**Background**

A rental firm hires out handling robots by the month to machine shops and packers. Units are moved and bolted down often, set up by people who are new to them, and driven into the ends of their travel. The firm needs a six-axis jointed industrial arm with a small electric parallel gripper. It must run from control cabinets that the firm already owns.

**Goals**

- Carry 10 kg, tool included, at 1,420 mm from the base's turning axis to the wrist centre. The load's centre may lie 100 mm ahead of the tool face and 50 mm off its axis.
- Turn at least 300° at the base.
- Reach 170°/s at base, shoulder and elbow, 350°/s in forearm roll and wrist bend, and 500°/s in tool roll.
- Return to a taught point within ±0.1 mm.
- Grip small parts with 30 N, each jaw moving 6 mm.
- Offer 24 V, two signals and air at 5 bar on the arm for other tools.
- Survive a full-speed run into the end of any axis with damage only to parts that a depot can renew.

**Constraints**

- 1,500 arms a year, at a factory cost under US$ 12,000 each without cabinet.
- No more than 170 kg, so that a small hoist lifts it.
- Floor plates: four M16 bolts on a 250 mm square.
- Existing tools bolt to a 64 mm face with eight M4 threads on a 56 mm circle, a 4 mm pin and a 38 mm centring bore.
- Cabinets: 200 V three-phase drives, 90 V for brakes, 5 V for position feedback, 24 V for signals.
- Oil mist, splashes and chips around the arm.
- Cables and wrist must be exchangeable at a depot with hand tools.

Processes and suppliers are open.

**Design reasoning**

**Ten kilograms at full stretch**

I set the shoulder 150 mm ahead of the base axis, make the lower arm 600 mm long, and put the forearm axis 200 mm above the elbow joint, with 640 mm to the wrist centre. Stretched out, that gives 150 + 600 + √(200² + 640²) = 1,420 mm. The tool face lies 100 mm further on, so the load's centre can be 1.47 m from the shoulder and 0.87 m from the elbow.

The load asks 98.1 N × 1.47 m = 144 N m of the shoulder. The arm beyond it adds about 320 N m, if I take 50 kg centred at 0.65 m. The elbow sees 98.1 × 0.87 = 85 N m, plus the weight of elbow and forearm.

The base axis lifts nothing but must accelerate. I estimate 90 kg m² at full reach, rotor included. Reaching 210°/s, or 3.67 rad/s, in 0.3 s takes 90 × 3.67 / 0.3 = 1,100 N m.

**An arm hung on one side**

A forked lower arm would support each joint on both sides, but needs a second bearing at each end. The reducers I buy already contain main bearings that take tilting loads, so the arm hangs on one side. The other way to drive the elbow is a rod from a motor at the shoulder. That saves weight high up, but adds joints and limits folding, and the shoulder has torque to spare.

The wrist motors could sit behind the elbow and drive through concentric shafts. Those shafts would fill the roll axis, which I want for cables. I put both motors inside the forearm instead. At 1.4 kg each, 0.26 and 0.38 m ahead of the elbow joint, they cost 1.4 × 9.81 × 0.64 = 9 N m there.

**Three big reducers**

J1 to J3 use cycloidal reducers, which survive the shocks that hired machines get.

- J1: rated 490 N m, peak 1,225. The harness must rise through the axis, so the motor stands 130 mm aside and drives a 40:90 gear pair into a hollow 50:1 reducer. At 210°/s the motor runs at 35 × 112.5 = 3,938 rpm of its 4,000.
- J2: rated 600 N m against about 464 needed. 121:1, motor on the axis, 3,830 rpm at 190°/s.
- J3: rated 245 N m, of which the load takes 85. The other 160 would hold 40 kg centred 0.4 m ahead, more than elbow to wrist weigh. 126:1, 4,410 of 5,000 rpm at 210°/s.

The lower arm is held by friction. At J2 three M16 give 3 × 80 kN × 0.15 × 45 mm = 1,620 N m against a 1,500 N m peak. At J3 six M10 give 6 × 25 kN × 0.15 × 32 mm = 720 against 612. J2's 8% in hand rests on a guessed friction, so it needs more screws or a friction shim. Pilots centre the joints. The dowels stand in radial slots, because holes in two separately made parts never match exactly.

**A forearm that rolls round its cables**

J4 turns on a spindle with a 50 mm bore, in two 65 × 85 mm angular-contact bearings. A hollow strain-wave reducer would be compact, but the price aim steers me to two spur stages: 112/14 × 120/14 = 68.6:1. Plain spur gears would spoil the repeatability, so the last wheel is split, and six springs spread its halves with an estimated 23 N m. The load's moment about this axis is 98.1 × √(0.2² + 0.05²) = 20 N m. The wrist's own weight adds about 2, so the springs barely hold at rest, and in quick moves the flanks can still part: stiffer ones have to be worked out. The drive is rated at 40 N m.

**Two drives through one bend**

J5 uses a 26:39 spur pair and a 45:1 hypoid set, 67.5:1 together. J6 uses a 24:21 belt, a 40:1 hypoid set and mitre gears, 35:1 together. J5's turning adds to the speed of J6's motor: at 50:1, with a 20:25 belt, J5 at its full 400°/s would take 3,333 of the 5,000 rpm and leave J6 only 200°/s. Both hypoid sets run in oil inside the wrist. They give most of the ratio in one stage and turn the corner as well, which a spur gearbox would need a bevel pair to do.

J6's drive torque reacts on J5. The load's worst sum is 98.1 × 0.2 + 98.1 × 0.05 = 24.5 N m, and the wrist's own weight adds about 2, against 30 rated; J6 alone needs 4.9 of 14. A crossed-roller bearing carries the bend, and two 50 × 65 mm angular-contact bearings carry the tool flange. J4 to J6 each have a motor of the same 60 mm type.

**Iron below, aluminium above**

At 1,500 a year, milling the links from solid wastes most of the metal, and die-casting tools for large cored housings cost too much. I sand-cast them, with 1.5° as the usual draft and 3 mm as the usual machining stock. The base is grey iron. The turret is ductile iron, because a crash loads it through a pin. The seven castings above are A356, since their weight loads every drive below.

The arm's spur gears are turned, hobbed, case-hardened and ground. Most shafts are turned C45. Cable brackets and cable covers are laser-cut sheet, nearly all of it bent. The forearm cover is moulded ABS on gaskets. The connector plate and the encoder caps lie on 1 mm rubber too, since bare joints would let splashes in, at the plate to 200 V. Eight M5 hold the plate: six, all at its sides, would leave 142 mm of its top and bottom edges without a screw.

**Stops that are meant to bend**

At full reach J1 carries ½ × 90 × 3.67² = 606 J. A rigid stop would pass that into the castings. Instead, a hardened pin in the turret meets the tongue of an S355 block. At peak drive torque the force is 1,225 / 0.131 = 9.4 kN. Just before the root, where the tongue is 16 mm wide and 30 mm from the pin's centre, that makes 9,400 × 30 / (28 × 16² / 6) = 236 MPa, so the tongue stays straight. In a full-speed crash it bends, at an estimated 27 kN. Its tip ends 2 mm outside the turret's rim, so with J1 at 30° a spent block lifts off its dowels. A tongue 3 mm longer would reach under the rim, and the turret would have to come off first. J3 has a pin that bends in the same way. J2 has a bolted post and block, but in front the block strikes the turret's own tower through a 5 mm pad.

**Cables that twist**

The harness twists in 515 mm at J1, or 170° / 0.515 m = 330° per metre, and in 387 mm at J4, about 440° per metre. Stiff jacketed cable would not last, so I use a loose bundle of fine-stranded wires and thin cables in braid. Between turret and elbow it hangs in sleeved loops and climbs the arm under a sheet cover. A 6 mm air hose and a tool socket end at the elbow. The tool cable runs on through the roll axis.

**Thirty newtons at the pads**

A 24 V gearmotor turns a pinion between two racks. Its 0.4 N m at 3.6 mm radius gives 111 N, or 55 N per jaw. After friction in the T-slots I expect 40 N. A small board limits the current, so the jaws can hold a part without overheating the motor.

**From the base up**

The J1 gear and bearing are pressed onto the loose reducer input on the bench, so no press force goes through the reducer. Turret, shoulder drive, lower arm, elbow, forearm and wrist follow, then the harness, wired to its connector plate, goes up through the base. The wrist is built as one unit with the J5 motor. With the forearm cover off and the J5 motor and tool cable unplugged, it comes off after four M8 and the coupling's set screws.

**Check against the brief**

- Load and reach: met by calculation, 10 kg at 1,420 mm.
- Base travel: met, 340° against 300°.
- Speeds: met for J1 to J3 at 190°/s or more, and for J4 and J5 at 400°/s, with 4,571 and 4,500 of 5,000 rpm. Met for J6 too, even when J5 runs the same way on the motor: 350 and 500°/s together take 850 / 6 × 35 = 4,958 of 5,000 rpm. With J5 at 400°/s, J6 keeps 457°/s. J6's hypoid pinion turns at up to 5,667 rpm, and the set must be tested for heat.
- Repeatability: to be tested.
- Gripper: 6 mm met; 30 N to be tested. Its fingers suit parts of 0.3 kg; the 10 kg is the arm's rating.
- Services on the arm: met for a tool in the gripper's place, since the gripper uses the one electric socket, with its 24 V and two signals; air flow to be tested.
- Crash: to be tested on J1 and J3. Open on J2, which needs a renewable striker in front that yields. Missed on J4 to J6, which have no hard stops. Each must get one with a renewable striker, and its place and crash force have to be worked out. Their travels are J1's 340°, since a fixed stop blocks a full turn. J5's stops must come sooner still: with the gripper on, the jaw guide meets the wrist housing at about 160° each way from straight.
- Mass: my budget was 130 kg and the estimate is 148 kg, as turret and lower arm came out heavy. Under 170 kg, to be weighed.
- Floor and tool interfaces: met, four 18 mm holes on a 250 mm square, and a 64 mm face with eight M4 on 56 mm, a 4 mm pin and a 38 mm bore. Cabinet voltages: met, 200 V motors, 90 V brakes, 5 V encoders, 24 V gripper.
- Splashes: missed at the J1 cable tube. Its open top needs a hood before any arm is hired out: splashes could run in to the 200 V behind the connector plate. The hood must turn with the turret and leave the harness free to twist, with 11 mm between the tube and the J2 post, and its shape has to be worked out. The gripper's racks lie open to chips and need covers, and the bare joints round its board need seals against oil. The rest is to be tested: gear cases and forearm motor bay are sealed, and the connector plate and the encoder caps have gaskets.
- Depot exchange: the layout allows it; to be tried. The harness is a wearing part, the price of the tight twist. Its life has to be tested.
- Cost: not costed; it must be priced against US$ 12,000 before release. Sand castings, spur and hypoid gears, sheet covers and one motor size for three axes serve it.

The model doesn't have the hard stops on J4 to J6, J2's front striker and its extra screws or friction shim, J4's stiffer springs, the gripper's covers and seals or the hood yet.

design.py (build123d, millimetres) builds the pieces and their assembly, and ends with product, the parts list, where each made piece names the folder of its shop programs. Its other words: bodies: what moves as one, the first standing still; joins: how the copies of a body hold; joints: a tree, each at 0 in the pose drawn; stops: copies that meet at the end of a range; couples: gears, screws, belts and cables; order: each copy with the way it comes from, and how far; show: about six seconds of the product at work; stands: false if it is held, hung or bolted down; mounted: what a wall, door or bench holds; carries: the load of its use; yearly: how many are made in a year; spec: the ratings, loads, sizes and flows of such a product; drives: what moves each axis; tools: tool points with their payload; harnesses: wires and cables with their ends, holds and runs, cut to length; tolerances: datums, sizes and fits that matter, by piece. Part 1 of 5:

FILE: design.py
"""Six-axis industrial arm with a hollow wrist, 10 kg at 1420 mm, with an electric parallel gripper."""
import math
from collections import defaultdict, namedtuple
from functools import cache

from build123d import *


# In each link's own frame x points forward, y to the robot's left and z up.
X, Y, Z = Vector(1, 0, 0), Vector(0, 1, 0), Vector(0, 0, 1)

# ---------------------------------------------------------------- kinds of size
# Like holes: their mouths, the way they open, a counterbore of sink_d by sink, and the pitch of a fine thread.
Bore = namedtuple("Bore", "at way d depth kind sink sink_d fine", defaults=("drill", 0, 0, 0))
# A milled step or pocket along an axis; its corners are (u, v) or (u, v, radius).
Pocket = namedtuple("Pocket", "axis top floor corners frame", defaults=(Location(),))
# A round piece: where it starts on its axis, then (diameter, up to) outside and inside; reliefs are (diameter, from, to);
# cone is the length over which its first shoulder slopes down.
Round = namedtuple("Round", "start outside inside reliefs cone", defaults=((), (), 0))
Gear = namedtuple("Gear", "module teeth start end shift", defaults=(0,))
Key = namedtuple("Key", "width height length sunk")
Ring = namedtuple("Ring", "bore d width")
Thread = namedtuple("Thread", "d pitch start end")
Motor = namedtuple("Motor", "frame flange pilot pilot_h circle screw length shaft shaft_l key coder coder_h")
Reducer = namedtuple("Reducer", "d flange pilot pilot_l carrier out circle screw sink sleeve nose bolt bolt_l")
# A hypoid pinion: its axis, its thrust bearings' number and size, where its tail starts, where its needle bearing ends,
# the diameter over its teeth, and how far past the ring's rim they reach their full height.
Pinion = namedtuple("Pinion", "at number pair tail needle tips ramp")

PITCH = {2: 0.4, 3: 0.5, 4: 0.7, 5: 0.8, 6: 1, 8: 1.25, 10: 1.5, 12: 1.75, 16: 2, 20: 1.5}
CLEARANCE = {2: 2.4, 3: 3.4, 4: 4.5, 5: 5.5, 6: 6.6, 8: 9, 10: 11, 16: 17.5}
HEAD = {2: 3.8, 3: 5.5, 4: 7, 5: 8.5, 6: 10, 8: 13, 10: 16, 12: 18, 16: 24}
COUNTERBORE = {2: 4.3, 3: 6, 4: 8, 5: 10, 6: 11, 8: 14.5, 10: 17.5, 16: 31}
HEX_KEY = {2: 1.5, 3: 2.5, 4: 3, 5: 4, 6: 5, 8: 6, 10: 8, 12: 10, 16: 14}


def sin(angle):
    return math.sin(math.radians(angle))


def cos(angle):
    return math.cos(math.radians(angle))


def tan(angle):
    return math.tan(math.radians(angle))


def spot(axis, level, u, v):
    """The point (u, v) of the plane across an axis, the other two coordinates in their natural order."""
    return Vector({"x": (level, u, v), "y": (u, level, v), "z": (u, v, level)}[axis])


def on(axis, level, points):
    return [spot(axis, level, *p) for p in points]


def polar(radius, angles, centre=(0, 0)):
    return [(centre[0] + radius * cos(a), centre[1] + radius * sin(a)) for a in angles]


def spaced(count, first=0):
    return [first + k * 360 / count for k in range(count)]


def grid(us, vs):
    return [(u, v) for u in us for v in vs]


def oblong(u0, u1, v0, v1, r=0):
    return [(u0, v0, r), (u1, v0, r), (u1, v1, r), (u0, v1, r)]


def square(side, r=0, centre=(0, 0)):
    return oblong(centre[0] - side / 2, centre[0] + side / 2, centre[1] - side / 2, centre[1] + side / 2, r)


def shifted(corners, by):
    return [(c[0] + by[0], c[1] + by[1], *c[2:]) for c in corners]


def both_sides(half):
    """An outline from its half at positive u."""
    return [*half, *[(-p[0], *p[1:]) for p in reversed(half)]]


def above_and_below(half):
    """An outline from its half at positive v."""
    return [*half, *[(p[0], -p[1], *p[2:]) for p in reversed(half)]]


def octagon(flats, diagonal, r=0):
    a, b = flats / 2, diagonal / math.sqrt(2) - flats / 2
    return both_sides([(b, -a, r), (a, -b, r), (a, b, r), (b, a, r)])


def neighbours(corners):
    points = [Vector(*c[:2]) for c in corners]
    for k, (here, corner) in enumerate(zip(points, corners)):
        yield here, (points[k - 1] - here).normalized(), (points[(k + 1) % len(points)] - here).normalized(), (*corner, 0)[2]


def inset(corners, by):
    """The same outline, further in."""
    hand = math.copysign(1, sum(a[0] * b[1] - a[1] * b[0] for a, b in zip(corners, corners[1:] + corners[:1])))
    moved = []
    for here, back, ahead, r in neighbours(corners):
        bend = ahead.cross(back).Z * hand
        p = here + (back + ahead) * (by / bend)
        moved.append((p.X, p.Y, max(r - math.copysign(1, bend) * by, 0.4) if r else 0))
    return moved


def tapped(at, way, size, depth, fine=0):
    return Bore(at, way, size, depth, "tap", fine=fine)


def tap_pitch(bore):
    return bore.fine or PITCH[bore.d]


def clear(at, way, size, depth, sink=0):
    return Bore(at, way, CLEARANCE[size], depth, "drill", sink, COUNTERBORE[size] if sink else 0)


def seat(at, way, d, depth):
    """A bored fit with a lead-in chamfer."""
    return Bore([Vector(at)], way, d, depth, "seat")


def recess(at, way, d, depth):
    return Bore([Vector(at)], way, d, depth, "flat")


def reamed(at, way, d, depth):
    return Bore(at, way, d, depth, "ream")


def pin_slots(face, depth, d, points, centre=(0, 0)):
    """Slots along the radius for dowels round a pilot on y, cut from a face toward -y."""
    half = (d + SLOT_PLAY) / 2
    slot = oblong(-half - SLOT_TRAVEL, half + SLOT_TRAVEL, -half, half, half - 0.05)
    return [Pocket("y", face, face - depth, slot, Pos(centre[0] + u, 0, centre[1] + v) * Rot(0, -math.degrees(math.atan2(v, u)), 0)) for u, v in points]


def face_groove(at, way, ring):
    """For an O-ring of that bore."""
    return Bore([Vector(at)], way, ring + THIN_CORD, THIN_GROOVE[0], "groove")


def grease_way(name, at, way, depth, sink=5, sink_d=12):
    """An M6 port in a spot face, and the passage from it into the gear case."""
    return {name: Bore([Vector(at)], way, 6, sink + 10, "tap", sink, sink_d), f"{name} passage": Bore([Vector(at) - way * sink], way, 4.5, depth - sink)}


def tip(gear):
    return gear.module * (gear.teeth + 2 + 2 * gear.shift)


def centres(a, b):
    return a.module * (a.teeth + b.teeth) / 2


def motor_screws(motor, centre=(0, 0)):
    return polar(motor.circle / 2, spaced(4, 45), centre)


# ---------------------------------------------------------------- axes and pose
SHOULDER = (150, 450)  # J2: forward of J1, above the floor
ARM_LENGTH, ELBOW_RISE, FOREARM_LENGTH, FLANGE_OUT = 600, 200, 640, 100
ARM_LEAN, FOREARM_DIP = -24, 15.5  # from upright, and below level
ELBOW_ANGLE, WRIST_ANGLE = FOREARM_DIP - ARM_LEAN, 90 - FOREARM_DIP

DRAFT, STOCK, LEAD_IN, REAMER_LEAD = 1.5, 3, 0.5, 0.7
PLAY, TIGHT = 0.04, 0.02  # off a spigot that slides in; on a seat that is pressed
SHRUNK = 0.08  # on a seat whose wheel goes on hot
DRIVEN = 0.04  # the interference of a stop pin, which its fit alone holds
KEY_PLAY = 0.02  # in the keyway of a hub that is slid on and locked by a set screw
SLOT_PLAY, SLOT_TRAVEL = 0.06, 0.3  # across a dowel's slot, and along it each way: the pilot centres the joint, and the dowels only clock it
BACKLASH, GROUND_BACKLASH = 0.05, 0.01  # modules, off each gear's teeth
GEAR_GRADE = 5  # ISO 1328, of the servo spur gears, whose flanks are ground after hardening
SHIM_T, SHIM_GRADES = 0.5, (0.2, 0.8, 0.02)  # ground in grades from, to, step; each is picked at assembly for the tooth contact and 0.03 of backlash
THIN_CORD, THIN_GROOVE = 1.8, (1.4, 2.5)  # ISO 3601; depth and width for a squeeze of 22 per cent
GASKET_T, GASKET_GAP, END_GASKET_T, END_GASKET_GAP = 1, 0.85, 3, 2  # flat gaskets as cut and as squeezed: rubber, and closed-cell sponge
LARGE_RING, SMALL_RING, HUB_RING, J4_RING, J6_RING = 116, 54, 76, 62, 70  # bores of these O-rings
# The flat joints of the gear cases are closed with anaerobic flange sealant, and the screws of the joints and drives are set with locking compound; neither is drawn

# ---------------------------------------------------------------- bought units
KEY_3, KEY_4, KEY_5, KEY_8 = Key(3, 3, 8, 1.8), Key(4, 4, 14, 2.5), Key(5, 5, 14, 3), Key(8, 7, 18, 4)  # DIN 6885 A
SHORT_KEY_4, SHORT_KEY_5 = KEY_4._replace(length=10), KEY_5._replace(length=10)
KM1, KM2 = Ring(12, 22, 4), Ring(15, 25, 5)  # DIN 981 bearing nuts of pitch 1
LARGE = Motor(130, 14, 110, 5, 145, 8, 182, 24, 35, KEY_8, 58, 28)
MEDIUM = Motor(90, 10, 80, 3, 100, 6, 150, 14, 30, KEY_5, 74, 28)
SMALL = Motor(60, 7, 50, 3, 70, 5, 83, 9, 22, KEY_3._replace(length=14), 52, 22)
POWER_SOCKET, CODER_SOCKET, SOCKET_H = 52, 18, 12  # from the rear of the two larger frames
TERMINAL = both_sides([(18, 20), (18, 34, 2)]), 30, 42  # the small frame's socket block
TERMINAL_SOCKETS, TERMINAL_D, TERMINAL_MOUTH = [(-17, 33), (17, 33)], 12, 46  # its two sealed sockets
J2_REDUCER = Reducer(194, 23, 160, 28, 132, 29, 176, 8, 9, 35, 15, 6, 60)
J3_REDUCER = Reducer(144, 39, 110, 16, 92, 45, 128, 6, 16, 25, 22, 5, 40)
B698, B6000, B6800, B6813 = Ring(8, 19, 6), Ring(10, 26, 8), Ring(10, 19, 5), Ring(65, 85, 10)
B6813_BALL = 5.5
B7001, B7201, B7810, B7813, B7903 = Ring(12, 28, 8), Ring(12, 32, 10), Ring(50, 65, 7), Ring(65, 85, 10), Ring(17, 30, 7)  # angular contact, in preloaded pairs back to back
NEEDLE = Ring(17, 23, 12)  # HK 1712
MOTOR_SEALS = {"Small": Ring(SMALL.shaft, 18, 5), "Large": Ring(LARGE.shaft, 40, 7)}  # in the front shields of the motors that stand in oil or grease
SEAL_10, SEAL_25, SEAL_35 = Ring(10, 19, 5), Ring(25, 40, 7), Ring(35, 52, 7)
SEAL_45, SEAL_56, SEAL_58, SEAL_72 = Ring(45, 52, 4), Ring(56, 68, 6), Ring(58, 68, 4), Ring(72, 90, 7)
# The buffers take an overrun at teaching speed.
PAD_L, PAD_H, PAD_T, J3_BUFFER = 20, 14, 5, Ring(16, 22, 32)
CLAMP_BORES, CLAMP_PITCH, CLAMP_L, CLAMP_W, CLAMP_H, CLAMP_SINK = (21.3, 17.2), 33, 46, 20, 34, 12

# ---------------------------------------------------------------- base and J1
FOOT, FOOT_T, ANCHORS = 283, 22, grid((-125, 125), (-125, 125))  # four M16 floor bolts
BASE_TOP, BASE_DECK, BASE_BACK, BASE_WALL = 228, 204, -185, 7
BASE_LOW, BASE_HIGH = square(252, 80), square(234, 116)
BASE_BOX, BASE_BOX_ROOM = oblong(-190.6, -60, -86, 86, 8), oblong(-169, -50, -75, 75, 8)
BASE_WINDOW = oblong(-62, 62, 22, 184, 8)
EARTH_BOSS, EARTH_BOSS_SPAN, EARTH_FACE, EARTH_TERMINALS = oblong(42, 80, 89, 129, 6), (-162, -140), -160, [(52, 100), (52, 118)]  # behind the window; its milled face is masked bare
EARTH_LAND = Pocket("x", EARTH_BOSS_SPAN[0], EARTH_FACE, oblong(34, 60, 80, 138, 6.5))
J1_D, J1_PILOT, J1_PLAY, J1_CARRIER, J1_BORE = 222, 188, 0.15, 160, 60
J1_SEAT, J1_CASE, TURRET_UNDER, J1_PILOT_TOP, J1_CARRIER_TOP = 224, 230, 258, 270, 276
J1_CARRIER_SCREWS = polar(62, spaced(8))
J1_CASE_SCREWS = polar(103, [48, *[131 + 22.5 * k for k in range(9)]])
CABLE_TUBE = Round(220, [(72 + 2 * TIGHT, J1_SEAT), (SEAL_56.bore, 320)], [(50, 320)])  # pressed into the bare seat of the base, which earths it
J1_WHEEL_TEETH, J1_PINION_TEETH = Gear(2, 90, 280, 294), Gear(2, 40, 279, 295)
J1_INPUT = Round(262, [(78, 280), (70, 297), (B6813.bore, 307)], [(59, 307)])
J1_WHEEL = Round(280, [(tip(J1_WHEEL_TEETH), 294), (84, 296)], [(70 - TIGHT, 296)])
J1_PINION = Round(279, [(tip(J1_PINION_TEETH), 295), (42, 305)], [(LARGE.shaft + 0.02, 305)])
J1_PINION_SCREW = tapped([Vector(0, 21, 21)], Y, 6, 11)
J1_MOTOR, J1_MOTOR_FACE = (0, centres(J1_WHEEL_TEETH, J1_PINION_TEETH)), 313
# The turret's pin meets the pads on the stop block's tongue at 171 degrees each way. The tongue bears the drive's peak torque unbent;
# an overrun at full speed and reach, 600 J with the rotor, bends it 45 degrees at 27 kN, and the block is then renewed. Its tip ends outside the turret's rim, so that the block lifts off its dowels.
J1_STOP_R, J1_STOP_H, J1_TONGUE_HALF, J1_PAD_Z = 131, 28, 6, 16
J1_PIN_D, J1_PIN_L, J1_PIN_SUNK = 20, 55, 30
J1_STOP = above_and_below([(-184, 68, 5), (-139, 68, 5), (-139, 45, 5), (-166, 24, 6.5), (-166, 8.5, 6.5), (-143, J1_TONGUE_HALF, 20), (-117, J1_TONGUE_HALF, 2)])
J1_STOP_SCREWS, J1_STOP_DOWELS = grid([-171], (-55, 55)), grid([-151], (-55, 55))
J1_STOP_HOLES = {"screws": clear(on("z", J1_STOP_H, J1_STOP_SCREWS), Z, 10, J1_STOP_H, 13), "dowels": reamed(on("z", J1_STOP_H, J1_STOP_DOWELS), Z, 12.02, J1_STOP_H + 0.5)}
PLATE, PLATE_T, PLATE_SCREWS = oblong(-79, 79, 8, 198, 6), 4, [*grid((-71, 71), (30, 103, 176)), (0, 15), (0, 191)]
PLATE_FACE = BASE_BACK - PLATE_T
PLATE_SEAT = BASE_BACK + GASKET_GAP  # the base's milled face, under the plate's gasket
BASE_HOLES = {
    "anchors": Bore(on("z", FOOT_T, ANCHORS), Z, 18, FOOT_T, "drill", 2, 30),
    "carrier seat": seat((0, 0, BASE_TOP), Z, J1_CARRIER, BASE_TOP - J1_SEAT),
    "tube seat": seat((0, 0, J1_SEAT), Z, 72, J1_SEAT - CABLE_TUBE.start),
    "cable way": recess((0, 0, CABLE_TUBE.start), Z, 56, CABLE_TUBE.start - BASE_DECK + 1),
    "carrier screws": tapped(on("z", J1_SEAT, J1_CARRIER_SCREWS), Z, 10, J1_SEAT - BASE_DECK + 3),
    "stop screws": tapped(on("z", BASE_TOP, J1_STOP_SCREWS), Z, 10, 17.3),
    "stop dowels": reamed(on("z", BASE_TOP, J1_STOP_DOWELS), Z, 12, 16),
    "plate screws": tapped(on("x", PLATE_SEAT, PLATE_SCREWS), -X, 5, 10),
    "earth terminals": tapped(on("x", EARTH_FACE, EARTH_TERMINALS), -X, 5, 12),
}
INLETS, INLET_BODY, INLET_FLANGE, INLET_SCREWS = [(-29, 66), (29, 66)], oblong(-17, 17, -32.5, 32.5, 2), oblong(-21.5, 21.5, -46.5, 46.5, 4), grid((-16, 16), (-41.5, 41.5))  # size 10 B housings
INLET_OUT, INLET_IN, INLET_PINS, INLET_EARTHS = 27, 14, [(5 * u - 12.5, 7 * v - 21) for v in range(7) for u in range(6)], [(0, -28), (0, 28)]
BATTERY_AT, BATTERY_BODY, BATTERY_FLANGE, BATTERY_SCREWS = (-22, 150), square(58, 8), oblong(-39, 39, -32, 32, 5), [(-34, 0), (34, 0)]
BATTERY_CASE_SCREWS, EARTH_STUD, LUG_T = [(-34, -22), (34, 22)], (48, 149), 1
EARTH_WASHER = Ring(5.3, 10, 0.6)  # the plate is masked bare round the stud, on both faces
CELL_D, CELL_L, CELLS = 26, 50, grid((-13.5, 13.5), (-13.5, 13.5))  # IEC R14
AIR_INLET, UNION_D, AIR_BORE = (44, 170), 12, 4
BRACKET_T, BASE_CLAMP_AT = 3, (-64, 62)  # the clamp lies low and behind the axis, so that J1 twists a long free length
BASE_BRACKET_SCREWS = [(36, 128), (50, 128)]
BASE_BRACKET = [(BASE_BACK + BRACKET_T / 2, 58), (BASE_BACK + BRACKET_T / 2, (CLAMP_H + BRACKET_T) / 2), (-40, (CLAMP_H + BRACKET_T) / 2)]
BASE_BRACKET_WEB = [(BASE_BACK - 1, 141), (-52, 141, 20), (-52, 36, 4), (-76, 36, 4), (-76, 115, 20), (BASE_BACK - 1, 115)]
BASE_BRACKET_HOLES = {
    "foot screws": clear(on("x", BASE_BACK, BASE_BRACKET_SCREWS), -X, 5, BRACKET_T),
    "clamp screws": clear(on("y", CLAMP_H / 2, polar(CLAMP_PITCH / 2, spaced(2, 90), BASE_CLAMP_AT)), -Y, 5, BRACKET_T),
}
PLATE_HOLES = {
    "rim screws": clear(on("x", PLATE_FACE, PLATE_SCREWS), -X, 5, PLATE_T),
    "bracket screws": clear(on("x", PLATE_FACE, BASE_BRACKET_SCREWS), -X, 5, PLATE_T),
    "air inlet": Bore(on("x", PLATE_FACE, [AIR_INLET]), -X, UNION_D + 0.4, PLATE_T),
    "inlet screws": tapped(on("x", PLATE_FACE, [(y + u, z + v) for y, z in INLETS for u, v in INLET_SCREWS]), -X, 4, PLATE_T + 2),
    "battery screws": tapped(on("x", PLATE_FACE, shifted(BATTERY_SCREWS + BATTERY_CASE_SCREWS, BATTERY_AT)), -X, 4, PLATE_T + 2),
    "earth stud": tapped(on("x", PLATE_FACE, [EARTH_STUD]), -X, 5, PLATE_T + 2),
}

# ---------------------------------------------------------------- turret and J2
TURRET_PARTING, TURRET_R, TURRET_DECK = -37, 115, 320
TURRET_SLAB = [(-120, 317.5), (TURRET_PARTING, 319.5), (200, 315), (200, 256.6), (TURRET_PARTING, 252.3), (-120, 254)]  # y, z; drafted both ways
TURRET_CHEEKS = both_sides([(100, -55), (117, TURRET_PARTING), (115.5, 8)])
TURRET_GEARCASE = both_sides([(72, 60), (68, 198, 14)])
TURRET_TOWER = [(68, 537, 30), (234, 537, 30), (234, 368, 40), (150, 253, 8), (30, 253, 8), (30, 305, 8), (68, 345, 25)]
TOWER_SIDES, TOWER_BROW = (-46, 58), [(4, 541), (4, 537), (27, 535, 22), (57, 503, 22), (62, 478), (62, 541)]
J2_FACE, J2_MOTOR_FACE, J2_WALL = -49, 31, 15
TURRET_DRUM = [(0, J2_FACE - STOCK), (98.5, J2_FACE - STOCK), (99, TURRET_PARTING), (98.8, -32, 6), (76, 18), (0, 18)]  # radius, y
EYE_PAD, EYE_PAD_TOP, EYE_AT = oblong(152, 208, 515, 550, 4), 547, (192, -12)
TURRET_HOLLOW = [(84, 358, 6), (206, 358, 6), (159, 293, 6), (122, 293, 6), (122, 330, 6), (84, 330, 6)]
ZERO_LUG = oblong(20, 48, 262, 296, 4)
TOWER_EDGE, DRUM_PAD = 5, oblong(226, 251, 430, 470, 3)
J1_ROOF = 297
J2_POST, J2_POST_AT = Round(317, [(22, 395)]), (-22, -45)  # the arm's stop block meets it at -93 degrees, and the tower at 168
J2_POST_HOLE = clear(on("z", 78, [(0, 0)]), Z, 8, 78, 43)
TURRET_CLAMP_ANGLE, TURRET_CLAMP_R, TURRET_PAD, TURRET_SHELF = 205, 102, 315, 352
TURRET_BRACKET = [(52, TURRET_PAD + BRACKET_T / 2), (82, TURRET_PAD + BRACKET_T / 2), (82, TURRET_SHELF - BRACKET_T / 2), (114, TURRET_SHELF - BRACKET_T / 2)]
TURRET_BRACKET_HOLES = {
    "foot screws": clear(on("z", TURRET_PAD + BRACKET_T, grid([63], (-12, 12))), Z, 5, BRACKET_T),
    "clamp screws": clear(on("z", TURRET_SHELF, grid([TURRET_CLAMP_R], (-CLAMP_PITCH / 2, CLAMP_PITCH / 2))), Z, 5, BRACKET_T),
}
TURRET_POCKETS = {
    "J2 motor seat": Pocket("y", J2_MOTOR_FACE + STOCK + 1, J2_MOTOR_FACE, square(134, 10, SHOULDER)),
    "J1 motor seat": Pocket("z", TURRET_DECK, J1_MOTOR_FACE, [(-76, 63, 9), (52, 63, 9), (76, 87, 9), (76, 210, 9), (-76, 210, 9)]),
    "eye pad": Pocket("z", EYE_PAD_TOP + 4, EYE_PAD_TOP, oblong(146, 220, -60, 16, 10)),
}
TURRET_HOLES = {
    "J1 case seat": seat((0, 0, TURRET_UNDER), -Z, J1_PILOT, J1_ROOF - 2 - TURRET_UNDER),
    "centre bearing face": recess((0, 0, J1_ROOF - 2), -Z, 100, 2),
    "centre bearing seat": seat((0, 0, J1_ROOF), -Z, B6813.d, B6813.width),  # H7: it slides over the outer ring, whose load keeps its direction
    "inner ring relief": recess((0, 0, J1_ROOF + B6813.width), -Z, 78, 1.5),
    "J1 stop pin": seat((J1_STOP_R, 0, TURRET_UNDER), -Z, J1_PIN_D - DRIVEN, J1_PIN_SUNK),
    "J1 stop pin vent": Bore([Vector(J1_STOP_R + 3, 0, TURRET_UNDER + J1_PIN_SUNK)], -Z, 5, 9),
    "tube seal seat": seat((0, 0, TURRET_DECK + 1), Z, SEAL_56.d, 10),
    "tube way": recess((0, 0, TURRET_DECK - 9), Z, J1_BORE, 4),
    "bracket pad": recess((*polar(68, [TURRET_CLAMP_ANGLE])[0], TURRET_DECK), Z, 60, TURRET_DECK - TURRET_PAD),
    "bracket screws": tapped([(p - Z * BRACKET_T).rotate(Axis.Z, TURRET_CLAMP_ANGLE) for p in TURRET_BRACKET_HOLES["foot screws"].at], Z, 5, 10),
    "J1 case screws": clear(on("z", TURRET_DECK, J1_CASE_SCREWS), Z, 10, TURRET_DECK - TURRET_UNDER, 18),
    "J1 motor pilot": seat((*J1_MOTOR, J1_MOTOR_FACE), Z, LARGE.pilot, 6),
    "J1 pinion room": recess((*J1_MOTOR, J1_MOTOR_FACE - 6), Z, 90, 33),
    "J1 motor screws": tapped(on("z", J1_MOTOR_FACE, motor_screws(LARGE, J1_MOTOR)), Z, 8, 13),
    "J1 motor O-ring": face_groove((*J1_MOTOR, J1_MOTOR_FACE), Z, LARGE_RING),
    **grease_way("J1 inlet", (-62, 38, TURRET_DECK), Z, 26, 4, 16),
    **grease_way("J1 outlet", (20, -72, TURRET_DECK), Z, 26),
    **grease_way("J2 outlet", (164, -12, EYE_PAD_TOP), Z, 32),
    "post seat": Bore(on("z", TURRET_DECK, [J2_POST_AT]), Z, 8, 15, "tap", TURRET_DECK - J2_POST.start, 24),
    "eye": tapped(on("z", EYE_PAD_TOP, [EYE_AT]), Z, 10, 20),
    "zero lug": tapped(on("y", -TURRET_R - 6, [(34, 279)]), -Y, 6, 9),
    "J2 case face": recess(spot("y", J2_FACE - 5, *SHOULDER), -Y, 210, 5),
    "J2 case seat": seat(spot("y", J2_FACE, *SHOULDER), -Y, J2_REDUCER.pilot, J2_REDUCER.pilot_l + 2),
    "J2 case screws": tapped(on("y", J2_FACE, polar(J2_REDUCER.circle / 2, spaced(12, 15), SHOULDER)), -Y, 8, 13),
    "J2 motor pilot": seat(spot("y", J2_MOTOR_FACE, *SHOULDER), Y, LARGE.pilot, 6),
    "J2 seal seat": seat(spot("y", J2_MOTOR_FACE - 6, *SHOULDER), Y, SEAL_35.d, 8.5),
    "J2 input way": recess(spot("y", J2_MOTOR_FACE - 14.5, *SHOULDER), Y, 42, 5),
    "J2 motor screws": tapped(on("y", J2_MOTOR_FACE, motor_screws(LARGE, SHOULDER)), Y, 8, 13),
}
CAP_WALL, CAP_TRAY, CAP_H, CAP_DOME, CAP_SCREWS = 2.5, 9, 40, octagon(80, 88, 8), polar(54, spaced(4))
CAP_STEP, CAP_STEP_H = oblong(-47, 47, -26, 26, 7), 24
CAP_GASKET_BORE = 90  # round the pulse coder, and inside the screws
MOTOR_SEAMS = (0.2, 0.84)  # where the end shields meet the stator, as parts of the length

# ---------------------------------------------------------------- lower arm
ARM_PARTING, ARM_OUTER, ARM_WALL = -116, -186, 7
# along the arm: inner face, outer face, half width at the parting and at the outer face
ARM_ROWS = [(0, -80, -150, 84, 74), (60, -81, -160, 83, 70), (120, -84, -179, 71, 54), (180, -87, ARM_OUTER, 57, 41), (240, -91, ARM_OUTER, 49, 37), (300, -94, ARM_OUTER, 45, 36),
            (360, -97, ARM_OUTER, 43, 36), (420, -99, ARM_OUTER, 43, 36), (480, -101, ARM_OUTER, 45, 37), (540, -103, ARM_OUTER, 60, 49), (600, -104, ARM_OUTER, 70, 60)]
HUB_FACE, HUB_FLOOR, HEAD_FACE, HEAD_FLOOR = -74, -138, -102, -143
ARM_HUB = [(0, HUB_FACE + STOCK), (95, HUB_FACE + STOCK), (96.5, ARM_PARTING), (88, -120, 4), (80, -154, 6), (0, -154)]  # radius, y
ARM_HEAD = [(0, HEAD_FACE + STOCK), (73.5, HEAD_FACE + STOCK), (74, ARM_PARTING), (58, -147, 5), (0, -147)]
HUB_RECESS_R, HEAD_RECESS_R = 61, 45
ARM_GROOVE, ARM_GROOVE_FLOOR = oblong(-14, 14, 90, 580, 4), -176
HUB_PAD = [(*p, 4) for p in polar(100, (14, 36)) + polar(78, (44, 10))]
ZERO_MARK, HUB_POCKET = oblong(70, 120, 22, 52, 3), both_sides([(50, 24, 4), (27, 106, 10)])
CORE_HOLES, CORE_HOLE_D = (235, 345, 455), 36
J2_STOP_BOSS, J2_STOP_FACE, J2_STOP_AT = oblong(-48, -6, 142, 208, 18), -58, (-27, 170)
J2_STOP_HALF, J2_STOP_H, J2_STOP_SCREWS, J2_STOP_DOWELS = 14, 20, [(0, -11), (0, 11)], [(-7.5, 0), (7.5, 0)]
J2_STOP = oblong(-J2_STOP_HALF, J2_STOP_HALF, -22, 22, 1)
J2_STOP_HOLES = {"screws": clear(on("z", J2_STOP_H, J2_STOP_SCREWS), Z, 8, J2_STOP_H, 9), "dowels": reamed(on("z", 0, J2_STOP_DOWELS), -Z, 8.02, 9)}
J3_LUG, J3_LUG_FACE = [(20, 514, 20), (50, 530, 6), (52, 554, 4), (-17, 554, 4), (-32, 514, 6)], -64
# The lug's foot strikes the end of the J3 stop pin, and leaves the pin's neck room to bend.
J3_STRIKER, J3_STRIKER_FACE = [(*p, 4) for p in polar(94, range(241, 318, 19), (0, ARM_LENGTH)) + polar(62, (317, 241), (0, ARM_LENGTH))], -79
J2_SEAT, J3_FACE = J2_FACE - J2_REDUCER.out, -61
J3_SEAT = J3_FACE - J3_REDUCER.out
J2_ARM_SCREWS, J3_ARM_SCREWS = polar(45, spaced(3, 30)), polar(32, spaced(6))
J2_ARM_DOWELS, J3_ARM_DOWELS = polar(54, spaced(2)), polar(36, spaced(2, 90))
COVER_T, COVER_SEAT, COVER_HALF, COVER_SCREWS, COVER_BOSS_D = 2, -200, 37, grid((-23, 23), (197, 510)), 14
COVER_SPAN, COVER_TONGUE, COVER_FLARE = (152, 540), 36, 12
COVER_TIES, TIE_SLOT = (172, 290, 410, 528), oblong(5, 9, -4, 4, 1)
WASHER, J3_WASHER = Ring(17, 30, 3), Ring(10.5, 20, 2)  # they keep the M16 and M10 heads from sinking into the casting
ARM_GATE = -93
ARM_GATE_CUT = Pocket("y", HUB_FACE + 5, ARM_PARTING - 2, oblong(-40, 40, ARM_GATE - 24, ARM_GATE, 10))  # where the runner is milled off
ARM_HOLES = {
    "hub face": recess((0, HUB_FACE + 5, 0), Y, 200, 5),
    "J2 carrier seat": seat((0, HUB_FACE, 0), Y, J2_REDUCER.carrier, HUB_FACE - J2_SEAT),
    "J3 case room": recess((0, J3_LUG_FACE + 1, ARM_LENGTH), Y, 151, J3_LUG_FACE + 1 - HEAD_FACE),
    "J3 carrier seat": seat((0, HEAD_FACE, ARM_LENGTH), Y, J3_REDUCER.carrier, HEAD_FACE - J3_SEAT),
    "stop screws": tapped(on("y", J2_STOP_FACE, [(J2_STOP_AT[0] + u, J2_STOP_AT[1] + v) for u, v in J2_STOP_SCREWS]), Y, 8, 16),
    "J2 screws": clear(on("y", HUB_FLOOR - 2, J2_ARM_SCREWS), -Y, 16, J2_SEAT - HUB_FLOOR + 2, 24 + WASHER.width),
    "J3 screws": Bore(on("y", HEAD_FLOOR, shifted(J3_ARM_SCREWS, (0, ARM_LENGTH))), -Y, CLEARANCE[10], J3_SEAT - HEAD_FLOOR, "drill", 12 + J3_WASHER.width, J3_WASHER.d + 1),
    "stop dowels": reamed(on("y", J2_STOP_FACE, shifted(J2_STOP_DOWELS, J2_STOP_AT)), Y, 8, 12),
    **grease_way("J2 inlet", (0, HUB_FLOOR, 0), -Y, 25, 4, 20),
    **grease_way("J3 inlet", (0, HEAD_FLOOR, ARM_LENGTH), -Y, 38, 10, 20),
    "cover screws": tapped(on("y", COVER_SEAT, COVER_SCREWS), -Y, 6, 13),
}
ARM_SLOTS = {
    **{f"J2 dowel slot {k}": slot for k, slot in enumerate(pin_slots(J2_SEAT, 21, 12, J2_ARM_DOWELS), 1)},
    **{f"J3 dowel slot {k}": slot for k, slot in enumerate(pin_slots(J3_SEAT, 13, 8, J3_ARM_DOWELS, (0, ARM_LENGTH)), 1)},
}

# ---------------------------------------------------------------- elbow, J3 and J4
ELBOW_PARTING, ELBOW_BACK, ELBOW_SPLIT, ELBOW_FRONT, ELBOW_TOP, ELBOW_HALF = -22, 62, 125, 165, 300, 85
ELBOW_FACETS = both_sides([(59, 59, 4), (ELBOW_HALF, 135, 6), (ELBOW_HALF, 250, 6), (29, ELBOW_TOP - 2, 4)])
ELBOW_NOSE = both_sides([(48, 79, 4), (66, 145, 6), (66, 243, 6), (29, 279, 4)])
ELBOW_BLANK = both_sides([(57, 54), (ELBOW_HALF, 135, 6), (ELBOW_HALF, 250, 6), (15, 310)])
ELBOW_SIDE = oblong(58, 130, 58, ELBOW_TOP + STOCK, 4)
ELBOW_BOSS, LABEL_PAD = (110, 234), oblong(64, 82, 176, 240, 3)
BARREL_R, J3_MOTOR_FACE, NECK_FACE = 73, -15, 78
ELBOW_NECK = [(-BARREL_R, -BARREL_R, 72), (81, -BARREL_R, 55), (81, 100, 4), (66, 146, 4), (-BARREL_R, 35, 72)]
J4_AXIS = (0, ELBOW_RISE)
J4_GEAR_TEETH, IDLER_TEETH = Gear(1.25, 120, 114, 129, -0.4), Gear(1.25, 14, 107, 130, 0.4)
J4_WHEEL_TEETH, J4_PINION_TEETH = Gear(0.8, 112, 99, IDLER_TEETH.start, -0.4), Gear(0.8, 14, 98, 108, 0.4)
IDLER_ANGLE = 255
IDLER_AT = polar(centres(J4_GEAR_TEETH, IDLER_TEETH), [IDLER_ANGLE], J4_AXIS)[0]
J4_MOTOR = polar(centres(J4_WHEEL_TEETH, J4_PINION_TEETH), [0], IDLER_AT)[0]
GEAR_ROOM, GEAR_FLOOR, GEAR_ROOF = [(J4_AXIS, 78), (IDLER_AT, 49), (J4_MOTOR, 22)], 82, 133
# The main bearings go in from outside, against shoulders that lie between them: the ring nut's preload closes through housing and cover.
REAR_SHOULDER, FRONT_SHOULDER, SHOULDER_BORE, SHOULDER_BOSS = (GEAR_FLOOR, 88), (131, 135), 80, 98  # from x, to x
FOREARM_BACK, SPINDLE_FLANGE, SPINDLE_PILOT = 167, 155, 60
J4_THREAD, J4_GROOVE = Thread(64, 1.5, 47, 58), 66
SPINDLE = Round(J4_THREAD.start, [(J4_THREAD.d, 62), (B7813.bore, FRONT_SHOULDER[1] + B7813.width), (SEAL_72.bore, SPINDLE_FLANGE), (104, FOREARM_BACK), (SPINDLE_PILOT - PLAY, 171)], [(50, 171)],
                [(61.5, J4_THREAD.end, 62), (B7813.bore - 2 * THIN_GROOVE[0], J4_GROOVE, J4_GROOVE + THIN_GROOVE[1])])
SPINDLE_SCREWS, SPINDLE_KEY = polar(44, spaced(8, 22.5)), 123.5
J4_GEAR = Round(J4_GEAR_TEETH.start, [(tip(J4_GEAR_TEETH), J4_GEAR_TEETH.end), (76, FRONT_SHOULDER[1])], [(B7813.bore - TIGHT, FRONT_SHOULDER[1])])
# A scissor gear: the split gear goes into mesh wound on by one tooth, and its six springs then hold both flanks on the idler with 23 N m.
# The pressed spacer keeps it on. On the bench a face spanner winds it until a 4 mm setting pin, pushed through the cover's port and the ring gear, enters its hole.
SETTING_R, SETTING_ANGLE, SETTING_HOLE, SPLIT_FLOAT = 66, 315, 4.02, 0.1
SPLIT_TEETH, SPLIT_BORE, SPLIT_TURN = J4_GEAR_TEETH._replace(start=109, end=J4_GEAR.start), 70, 0.085
SPLIT_GEAR = Round(SPLIT_TEETH.start, [(tip(SPLIT_TEETH), SPLIT_TEETH.end)], [(SPLIT_BORE, SPLIT_TEETH.end)])
SPRING_D, SPRING_WIRE, SPRING_COILS, SPRING_FREE, SPRING_FITTED, SPRING_R, SPRING_ANGLES = 6, 1.1, 6, 16, 13, 60, spaced(6, SETTING_ANGLE + 30)
J4_GEAR_HOLES = {"setting hole": reamed(on("z", 0, polar(SETTING_R, [SETTING_ANGLE])), -Z, SETTING_HOLE, J4_GEAR_TEETH.end - J4_GEAR_TEETH.start + 1)}
SPLIT_T = SPLIT_TEETH.end - SPLIT_TEETH.start
SPLIT_HOLES = {
    "setting hole": reamed(on("z", SPLIT_T, polar(SETTING_R, [SETTING_ANGLE])), Z, SETTING_HOLE, SPLIT_T + 1),
    "spanner holes": Bore(on("z", SPLIT_T, polar(48, spaced(2, SETTING_ANGLE + 60))), Z, 6.2, SPLIT_T),
}
J4_SPACER = Round(REAR_SHOULDER[0], [(74, SPLIT_GEAR.start - SPLIT_FLOAT), (SPLIT_BORE - PLAY - TIGHT, J4_GEAR.start)], [(B7813.bore - TIGHT, J4_GEAR.start)])  # faced to measure: it stops the nut at the bearings' preload
J4_SLEEVE = Round(61, [(SEAL_72.bore, GEAR_FLOOR - B7813.width)], [(B7813.bore + 0.02, GEAR_FLOOR - B7813.width)])  # the rear seal runs on it
J4_NUT = Round(J4_THREAD.start, [(84, 57), (71, J4_SLEEVE.start)], [(J4_THREAD.d, J4_SLEEVE.start)])
J4_NUT_HOLES = {"spanner holes": Bore(on("z", 0, polar(37.5, spaced(4, 45))), -Z, 4, 4), "set screw": tapped([Vector(42, 0, 5)], X, 4, 12)}
IDLER = Round(GEAR_FLOOR - 8, [(B6000.bore, GEAR_FLOOR), (14, IDLER_TEETH.start), (tip(IDLER_TEETH), IDLER_TEETH.end), (14, GEAR_ROOF), (B6000.bore, GEAR_ROOF + 8)])
IDLER_KEY = 97
J4_WHEEL = Round(GEAR_FLOOR, [(20, 85), (26, J4_WHEEL_TEETH.start), (tip(J4_WHEEL_TEETH), J4_WHEEL_TEETH.end)], [(14 - TIGHT, J4_WHEEL_TEETH.end)])
J4_PINION = Round(68, [(18, 89), (9.7, J4_PINION_TEETH.start), (tip(J4_PINION_TEETH), J4_PINION_TEETH.end), (9.7, GEAR_ROOF - 1), (B698.bore - 0.01, GEAR_ROOF + B698.width)])
J4_PINION_HOLES = {"shaft bore": reamed([Vector()], -Z, SMALL.shaft + 0.02, 16.5), "set screw": tapped([Vector(0, 9, 8)], Y, 4, 6.5)}
J4_PINION_KEYWAY = Pocket("x", 9, 3.5, oblong(-KEY_3.width / 2, KEY_3.width / 2, -3, 13, 1.45))  # through the hub's wall
SPINDLE_HOLES = clear(on("z", SPINDLE_FLANGE - SPINDLE.start, SPINDLE_SCREWS), -Z, 6, FOREARM_BACK - SPINDLE_FLANGE, 6.5)
FLANGE_ROOM_FLOOR = 153
ELBOW_SCREWS, ELBOW_DOWELS = [(0, 285), (69, 249), (-69, 249), (70, 148), (-70, 150), (42, 80)], [(-36, 277), (62, 118)]
ELBOW_DOWEL_ZONE = 0.04  # the position of the second dowel's hole from the first, in housing and cover
ELBOW_CLAMP, BOX_SCREWS, BOX_TOP_SCREWS = (-27, 33), [(-48, -16), (-48, 0)], [(-16, 90), (36, 90)]
# The J3 stop pin's buffer meets the arm 1 and 4 degrees beyond the ends of the range. Its neck bears the drive's peak torque unbent;
# an overrun at full speed, 120 J with the rotor, bends it 22 degrees at 18 kN, which the deep seat bears, and the pin is driven out and renewed.
J3_PIN_AT, J3_PIN_FACE, J3_PIN_D, J3_PIN_SUNK, J3_PIN_CONE = polar(85, [48])[0], -59, 20, 39, 3
J3_PIN = Round(0, [(J3_PIN_D + DRIVEN, J3_PIN_SUNK), (J3_BUFFER.bore, J3_PIN_SUNK + J3_PIN_CONE + J3_BUFFER.width + 1)], cone=J3_PIN_CONE)
J4_BRACKET_SCREWS, SERVICE_SCREWS = [(-12, 268), (12, 268)], [(-56, 28), (-28, 58)]
ELBOW_POCKETS = {
    "top groove": Pocket("z", ELBOW_TOP, ELBOW_TOP - 3.5, oblong(46, 138, -11, 11, 9)),
    "neck face": Pocket("x", ELBOW_SPLIT, NECK_FACE, oblong(-74, -4, -50, 62, 9)),
    "J4 motor seat": Pocket("x", ELBOW_BACK - 5, ELBOW_BACK, square(62, 8.5, J4_MOTOR)),
    "bracket seat": Pocket("x", ELBOW_BACK - 5, ELBOW_BACK, oblong(-30, 30, 235, 281, 8.5)),
}
ELBOW_HOLES = {
    "J3 case face": recess((0, J3_FACE - 3, 0), -Y, 2 * BARREL_R, 3),
    "J3 motor face": recess((0, J3_MOTOR_FACE + 3, 0), Y, 2 * BARREL_R, 3),
    "J3 case seat": seat((0, J3_FACE, 0), -Y, J3_REDUCER.pilot, J3_REDUCER.pilot_l + 5),
    "J3 case screws": tapped(on("y", J3_FACE, polar(J3_REDUCER.circle / 2, spaced(12, 15))), -Y, 6, 14),
    "J3 stop pin face": recess(spot("y", J3_PIN_FACE - 7, *J3_PIN_AT), -Y, J3_BUFFER.d + 4, 7),
    "J3 stop pin": seat(spot("y", J3_PIN_FACE, *J3_PIN_AT), -Y, J3_PIN_D, J3_PIN_SUNK),
    "J3 stop pin drift hole": Bore([spot("y", J3_MOTOR_FACE, *J3_PIN_AT) - X * 5], Y, 5, J3_MOTOR_FACE - J3_PIN_FACE - J3_PIN_SUNK),
    **grease_way("J3 outlet", (-BARREL_R, -42, 0), -X, 20, 6),
    "J3 motor pilot": seat((0, J3_MOTOR_FACE, 0), Y, MEDIUM.pilot, 6),
    "J3 seal seat": seat((0, J3_MOTOR_FACE - 6, 0), Y, SEAL_25.d, 8),
    "J3 input way": recess((0, J3_MOTOR_FACE - 14, 0), Y, 32, 12),
    "J3 motor screws": tapped(on("y", J3_MOTOR_FACE, motor_screws(MEDIUM)), Y, 6, 12),
    "service bracket screws": tapped(on("y", J3_MOTOR_FACE, SERVICE_SCREWS), Y, 5, 11),
    "spindle way": seat((REAR_SHOULDER[1], *J4_AXIS), X, SHOULDER_BORE, REAR_SHOULDER[1] - REAR_SHOULDER[0] + 1),
    "idler bearing face": recess((GEAR_FLOOR + 3, *IDLER_AT), X, 36, 3),
    "idler bearing seat": seat((GEAR_FLOOR, *IDLER_AT), X, B6000.d, B6000.width),
    "idler relief": recess((GEAR_FLOOR - B6000.width, *IDLER_AT), X, 20, 1.5),
    "dowels": Bore(on("x", ELBOW_SPLIT, ELBOW_DOWELS), X, 6, 10, "ream"),
    "clamp screws": tapped(on("x", NECK_FACE, [(ELBOW_CLAMP[0], ELBOW_CLAMP[1] + s * CLAMP_PITCH / 2) for s in (-1, 1)]), X, 5, 9),
    "box screws": tapped(on("x", NECK_FACE, BOX_SCREWS), X, 5, 9),
    "seal face": recess((ELBOW_BACK - 5, *J4_AXIS), -X, 98, 5),
    "seal seat": seat((ELBOW_BACK, *J4_AXIS), -X, SEAL_72.d, SEAL_72.width),
    "spindle bearing seat": seat((ELBOW_BACK + SEAL_72.width, *J4_AXIS), -X, B7813.d - TIGHT, REAR_SHOULDER[0] - ELBOW_BACK - SEAL_72.width),
    "J4 motor pilot": seat((ELBOW_BACK, *J4_MOTOR), -X, SMALL.pilot, 4),
    "J4 motor O-ring": face_groove((ELBOW_BACK, *J4_MOTOR), -X, SMALL_RING),
    "J4 pinion way": recess((ELBOW_BACK + 4, *J4_MOTOR), -X, 24, 20),
    "J4 motor screws": tapped(on("x", ELBOW_BACK, motor_screws(SMALL, J4_MOTOR)), -X, 5, 11),
    "cover screws": clear(on("x", ELBOW_BACK - 5, ELBOW_SCREWS), -X, 6, ELBOW_SPLIT - ELBOW_BACK + 5, 17),
    "bracket screws": tapped(on("x", ELBOW_BACK, J4_BRACKET_SCREWS), -X, 5, 11),
    "equipment seat": tapped(on("z", ELBOW_TOP, grid((76, 112), (-19, 19))), Z, 6, 10),
    "J4 inlet": Bore(on("y", ELBOW_HALF, [(104, ELBOW_RISE)]), Y, 6, 15, "tap", 1, 14),
    **grease_way("J4 outlet", (ELBOW_BACK - 5, -62, 222), -X, 29, 7),
}

ELBOW_COVER_HOLES = {
    "gear room": recess((ELBOW_SPLIT, *J4_AXIS), -X, 155, FRONT_SHOULDER[0] - ELBOW_SPLIT),
    "idler room": recess((ELBOW_SPLIT, *IDLER_AT), -X, 40, GEAR_ROOF - ELBOW_SPLIT),
    "spindle way": seat((FRONT_SHOULDER[0], *J4_AXIS), -X, SHOULDER_BORE, FRONT_SHOULDER[1] - FRONT_SHOULDER[0] + 1),
    "idler bearing seat": seat((GEAR_ROOF, *IDLER_AT), -X, B6000.d - TIGHT / 2, B6000.width),
    "idler relief": recess((GEAR_ROOF + B6000.width, *IDLER_AT), -X, 20, 1.5),
    "pinion room": recess((ELBOW_SPLIT, *J4_MOTOR), -X, 26, GEAR_ROOF - ELBOW_SPLIT),
    "pinion bearing seat": seat((GEAR_ROOF, *J4_MOTOR), -X, B698.d - TIGHT / 2, B698.width),
    "pinion relief": recess((GEAR_ROOF + B698.width, *J4_MOTOR), -X, 16, 1.5),
    "screws": tapped(on("x", ELBOW_SPLIT, ELBOW_SCREWS), -X, 6, 11),
    "dowels": Bore(on("x", ELBOW_SPLIT, ELBOW_DOWELS), -X, 6.02, 7, "ream"),
    "flange room": recess((ELBOW_FRONT + 1, *J4_AXIS), X, 108, ELBOW_FRONT + 1 - FLANGE_ROOM_FLOOR),
    "seal seat": seat((FLANGE_ROOM_FLOOR, *J4_AXIS), X, SEAL_72.d, SEAL_72.width),
    "spindle bearing seat": seat((FLANGE_ROOM_FLOOR - SEAL_72.width, *J4_AXIS), X, B7813.d - TIGHT, FLANGE_ROOM_FLOOR - SEAL_72.width - FRONT_SHOULDER[1]),
    **grease_way("setting port", (ELBOW_FRONT, *polar(SETTING_R, [SETTING_ANGLE], J4_AXIS)[0]), X, ELBOW_FRONT - FRONT_SHOULDER[0]),
    "equipment seat": tapped(on("x", ELBOW_FRONT, polar(69, (114, 90, 66, 42), J4_AXIS)), X, 6, 12),
    "box screws": tapped(on("x", ELBOW_FRONT, BOX_TOP_SCREWS), X, 5, 9),
}
BOX_T, BOX_SIDES, BOX_FLOOR, BOX_TOP, BOX_GAP_TOP, BOX_UPSTAND = 2.5, (-33, 62), -36, 44, 8, 97
BOX_FRONT = ELBOW_FRONT + BOX_T
SERVICE_T, SERVICE_TOP, SERVICE_SIDE, SERVICE_SPAN = 3, 96, -57, (-104, -20)
SERVICE_PLATE = [(-104, 110), (-104, 48), (-78, 20), (-48, 20), (-48, 48), (-20, 48), (-20, 110)]
TOOL_SOCKET_AT, AIR_OUTLET_AT, SERVICE_TIE = (-90, -36), (-66, -36), (-80, 70)
J4_BRACKET, J4_TIE_X = [(ELBOW_BACK - SERVICE_T / 2, 277), (ELBOW_BACK - SERVICE_T / 2, 254), (30, 254), (30, 208.5), (-36, 208.5)], -24

# ---------------------------------------------------------------- forearm
FOREARM_PARTING, FOREARM_SIDE, FOREARM_END, HOOD_END, FOREARM_HALF = -8, -58, 433, 388, 62
FOREARM_SECTION = above_and_below([(FOREARM_SIDE - 2, 60.6), (FOREARM_PARTING, FOREARM_HALF), (18, 61.3, 10), (57, 24, 14)])
CONDUIT = above_and_below([(-18, 55, 5), (15.5, 55, 5), (51, 21.5, 8)])
FOREARM_PLAN = [(FOREARM_BACK - 1.5, -70), (FOREARM_END + 1.5, -70), (FOREARM_END + STOCK, FOREARM_PARTING), (HOOD_END, FOREARM_PARTING), (HOOD_END - 4, 70), (FOREARM_BACK - 1, 70), (FOREARM_BACK - STOCK, FOREARM_PARTING)]
BAY_BACK, BAY_FLOOR = 183, -24
BAY = above_and_below([(BAY_BACK, 47, 6), (398, 47, 6), (408, 43.5, 6), (450, 43.5, 2)])
SIDE_SCREWS, SIDE_WALL, SIDE_SEAT = grid(range(222, 400, 59), (-54, 54)), 2.5, 3.5
# The cover shuts the motor bay on two flat gaskets: one on the forearm, and one between its end flange and the wrist's motor plate.
SIDE_RIM, SIDE_END, SIDE_HALF = FOREARM_SIDE - GASKET_GAP, FOREARM_END - END_GASKET_GAP, FOREARM_HALF - 1.5
SIDE_ROWS, SIDE_R, SIDE_END_R = [(169, -91.5), (SIDE_END, -96)], 30, 12  # x, outer face
END_FLANGE, END_FLANGE_T, END_SCREWS, END_SCOOP, END_SCOOP_HALF = 9, 3, grid([-92], (-24, 24)), 28, 5
SIDE_GASKET = above_and_below([(SIDE_ROWS[0][0], SIDE_HALF, SIDE_END_R), (FOREARM_END, SIDE_HALF, 0.5), (FOREARM_END, 45, 0.5), (408, 45, 6), (398, 48, 6), (217, 48, 3), (212, 50, 3), (BAY_BACK - 1, 50, 7)])
END_GASKET = above_and_below([(SIDE_ROWS[1][1], SIDE_HALF - 1, SIDE_R), (SIDE_RIM, SIDE_HALF, 0.5), (SIDE_RIM, SIDE_HALF - END_FLANGE, 0.5), (SIDE_ROWS[1][1] + END_FLANGE + 1, SIDE_HALF - 1 - END_FLANGE, SIDE_R - END_FLANGE)])
WRIST_BACK, WRIST_FLANGE = 445, 465
WRIST_SCREWS, WRIST_DOWELS, WRIST_PLATE_SCREWS = grid((-48, -18), (-52, 52)), grid([-38], (-52, 52)), [(-40, -35), (-16, 20)]
WRIST_JACKS = grid([-28], (-52, 52))  # jacking holes, to push the housing off its dowels
J5_WHEEL_TEETH, J5_PINION_TEETH = Gear(0.8, 39, 447, 455), Gear(0.8, 26, 446, 455)
J5_SHAFT, J6_SHAFT, J5_MOTOR_ANGLE = (-71.5, 25), (-73, -35), -51
J5_MOTOR = polar(centres(J5_WHEEL_TEETH, J5_PINION_TEETH), [J5_MOTOR_ANGLE], J5_SHAFT)[0]
PINION_TAIL, J5_KEY = SEAL_10.bore, 451
J5_WHEEL = Round(447, [(tip(J5_WHEEL_TEETH), 455)], [(PINION_TAIL - TIGHT, 455)])
J5_PINION = Round(437, [(18, 446), (tip(J5_PINION_TEETH), 455)])
J5_PINION_HOLES = {"shaft bore": reamed([Vector()], -Z, SMALL.shaft + 0.02, 19), "set screw": tapped([Vector(0, 9, 4.5)], Y, 4, 6.5)}
J6_MOTOR, J6_SLACK, J6_TAKE_UP = (-55, 5.4), 2, 1  # the motor slides in slots, down to put the belt on and up to tension it
J6_PLATE, J6_MOTOR_FACE, J6_FOOT_END, J6_FOOT_T, J6_FOOT_SCREWS = 204, 210, 226, 8, [(221, 41), (221, -45)]  # a driver passes the motor and the drive shaft
J6_BRACKET = [(BAY_FLOOR, 45.5), (-40, 45.5, 3), (-50, 37.5, 6), (-86, 37.5, 7), (-86, -49, 14), (BAY_FLOOR, -49)]
J6_SLOTS = {"pilot slot": (J6_MOTOR, SMALL.pilot / 2 + 0.05), **{f"screw slot {k}": (at, 3) for k, at in enumerate(motor_screws(SMALL, J6_MOTOR), 1)}}
J6_BRACKET_POCKETS = {
    "motor face": Pocket("x", J6_FOOT_END, J6_MOTOR_FACE, oblong(-100, BAY_FLOOR - J6_FOOT_T, -62, 58, 7)),
    "between the feet": Pocket("x", J6_FOOT_END, J6_MOTOR_FACE, oblong(-48, -10, -27, 36.8, 7)),
    **{name: Pocket("x", J6_MOTOR_FACE, J6_PLATE - 0.5, shifted(oblong(-r, r, -r - J6_SLACK, r + J6_TAKE_UP, r - 0.1), at)) for name, (at, r) in J6_SLOTS.items()},
}
J6_BRACKET_HOLES = {
    "bearing seat": seat((J6_MOTOR_FACE, *J6_SHAFT), X, B6800.d - TIGHT, B6800.width),
    "shaft way": recess((J6_MOTOR_FACE - B6800.width, *J6_SHAFT), X, 16, 1.5),
    "foot screws": clear(on("y", BAY_FLOOR, J6_FOOT_SCREWS), Y, 4, J6_FOOT_T),
}
NUT_BAR, NUT_BAR_T, NUT_BAR_PITCH = oblong(-5, 5, -29.5, 29.5, 3), 5, SMALL.circle * cos(45)
NUT_BAR_HOLES = tapped(on("z", NUT_BAR_T, grid([0], (-NUT_BAR_PITCH / 2, NUT_BAR_PITCH / 2))), Z, SMALL.screw, NUT_BAR_T + 2)
BELT_PITCH, BELT_W, BELT_T, PULLEY_TEETH, PULLEY_X, PULLEY_W, PULLEY_HUB, PULLEY_WALL = 3, 9, 1.4, (24, 21), 185.5, 12, 6, 4
J6_TAIL, J6_KEYS = 413, (405, 421)
J6_COUPLING = Round(397, [(18, 431)])
J6_DRIVE_SHAFT = Round(PULLEY_X, [(B6800.bore, J6_MOTOR_FACE), (12, J6_COUPLING.start), (PINION_TAIL, J6_TAIL - 1)])
J6_COUPLING_HOLES = {
    "bore": reamed([Vector()], -Z, PINION_TAIL + 0.02, 35),
    "set screws": tapped([Vector(0, 9, x - J6_COUPLING.start) for x in J6_KEYS], Y, 4, 6),
}
FOREARM_TIES, LEAD_BRACKET_SCREWS = [(325, 0), (408, -26)], grid((400, 418), [-2])  # on the two tongues of a bracket, outside the motor bay
LEAD_BRACKET = [(317, 6, 2), (426, 6, 3), (426, -10, 3), (401, -10, 2), (401, -21, 2), (418, -21, 2), (418, -31, 2), (391, -31, 3), (391, -6, 5), (317, -6, 2)]
# Each lead of J5 and J6 enters the bay in adhesive-lined shrink tube, through a hole of its own in a slit sealing grommet.
LEAD_HOLE, GROMMET, GROMMET_WAYS = (322, -28), Ring(6, 28, 6), grid((-5.5, 5.5), (-5.5, 5.5))
FOREARM_POCKETS = {
    "bay floor": Pocket("y", BAY_FLOOR - 2, BAY_FLOOR, above_and_below([(BAY_BACK + 1, 46, 9), (397, 46, 9), (407, 42.5, 9), (448, 42.5, 9)])),
    "foot room": Pocket("y", FOREARM_SIDE, BAY_FLOOR, oblong(J6_PLATE - 9, J6_FOOT_END + 9, J6_BRACKET[-1][1] - 0.5, -28, 9)),
    "tie way": Pocket("y", FOREARM_PARTING, FOREARM_PARTING - 3, shifted(oblong(-5, 5, -12, 12, 3.2), FOREARM_TIES[1])),
}
FOREARM_HOLES = {
    "spindle pilot": seat((FOREARM_BACK, 0, 0), -X, SPINDLE_PILOT, 5),
    "spindle screws": tapped(on("x", FOREARM_BACK, SPINDLE_SCREWS), -X, 6, 12),
    "wrist screws": tapped(on("x", FOREARM_END, WRIST_SCREWS), X, 8, 20),
    "wrist dowels": Bore(on("x", FOREARM_END, WRIST_DOWELS), X, 6.02, 9, "ream"),
    "cover screws": tapped(on("y", FOREARM_SIDE, SIDE_SCREWS), -Y, 5, 10),
    "bracket screws": tapped(on("y", BAY_FLOOR, J6_FOOT_SCREWS), -Y, 4, 7.5),
    "lead hole": recess(spot("y", BAY_FLOOR, *LEAD_HOLE), -Y, GROMMET.d, GROMMET.width + 1),
    "cable bracket screws": tapped(on("y", FOREARM_PARTING, LEAD_BRACKET_SCREWS), Y, 4, 8.5),
    "equipment seat": Bore(on("z", FOREARM_HALF + 0.5, [*grid((312, 372), (-38, 2)), (408, -32)]), Z, 6, 10, "tap", 1.8, 11),
}

# ---------------------------------------------------------------- wrist, J5 and J6
WRIST_PARTING, WRIST_INNER, WRIST_R, WRIST_ROOM = -58, -47, 70, 111
# along the forearm: inner face, outer face, half height, radius of the outer corners
WRIST_ROWS = [(440, -8, -96, 61, 30), (465, -10, -96, 60.5, 30), (490, -21, -96, 59, 28), (515, -37, -95, 58, 26), (540, -46, -94, 57.5, 24),
              (565, -48, -93, 58, 22), (590, -48, -91, 58, 20), (615, -48, -87, 58.5, 16), (640, -48, -82, 59, 12)]
WRIST_CORNERS = (-68, -28, 6, 42, 95)
WRIST_HEAD = [*[(*p, 9) for p in polar(WRIST_R, WRIST_CORNERS)], (-44, 52, 9), (-42, -58, 9)]
WRIST_PLATE = above_and_below([(-96, 60.5, 30), (-8, 60.5, 6)])
WRIST_CORE, WRIST_HOLLOW = oblong(-76, -61, -17, 5, 6), oblong(472, 545, -29, 29, 10)
SEAM_TILT, SEAM_Y, WRIST_OUTER, WRIST_COVER_WALL = 12, -72, -90, 4
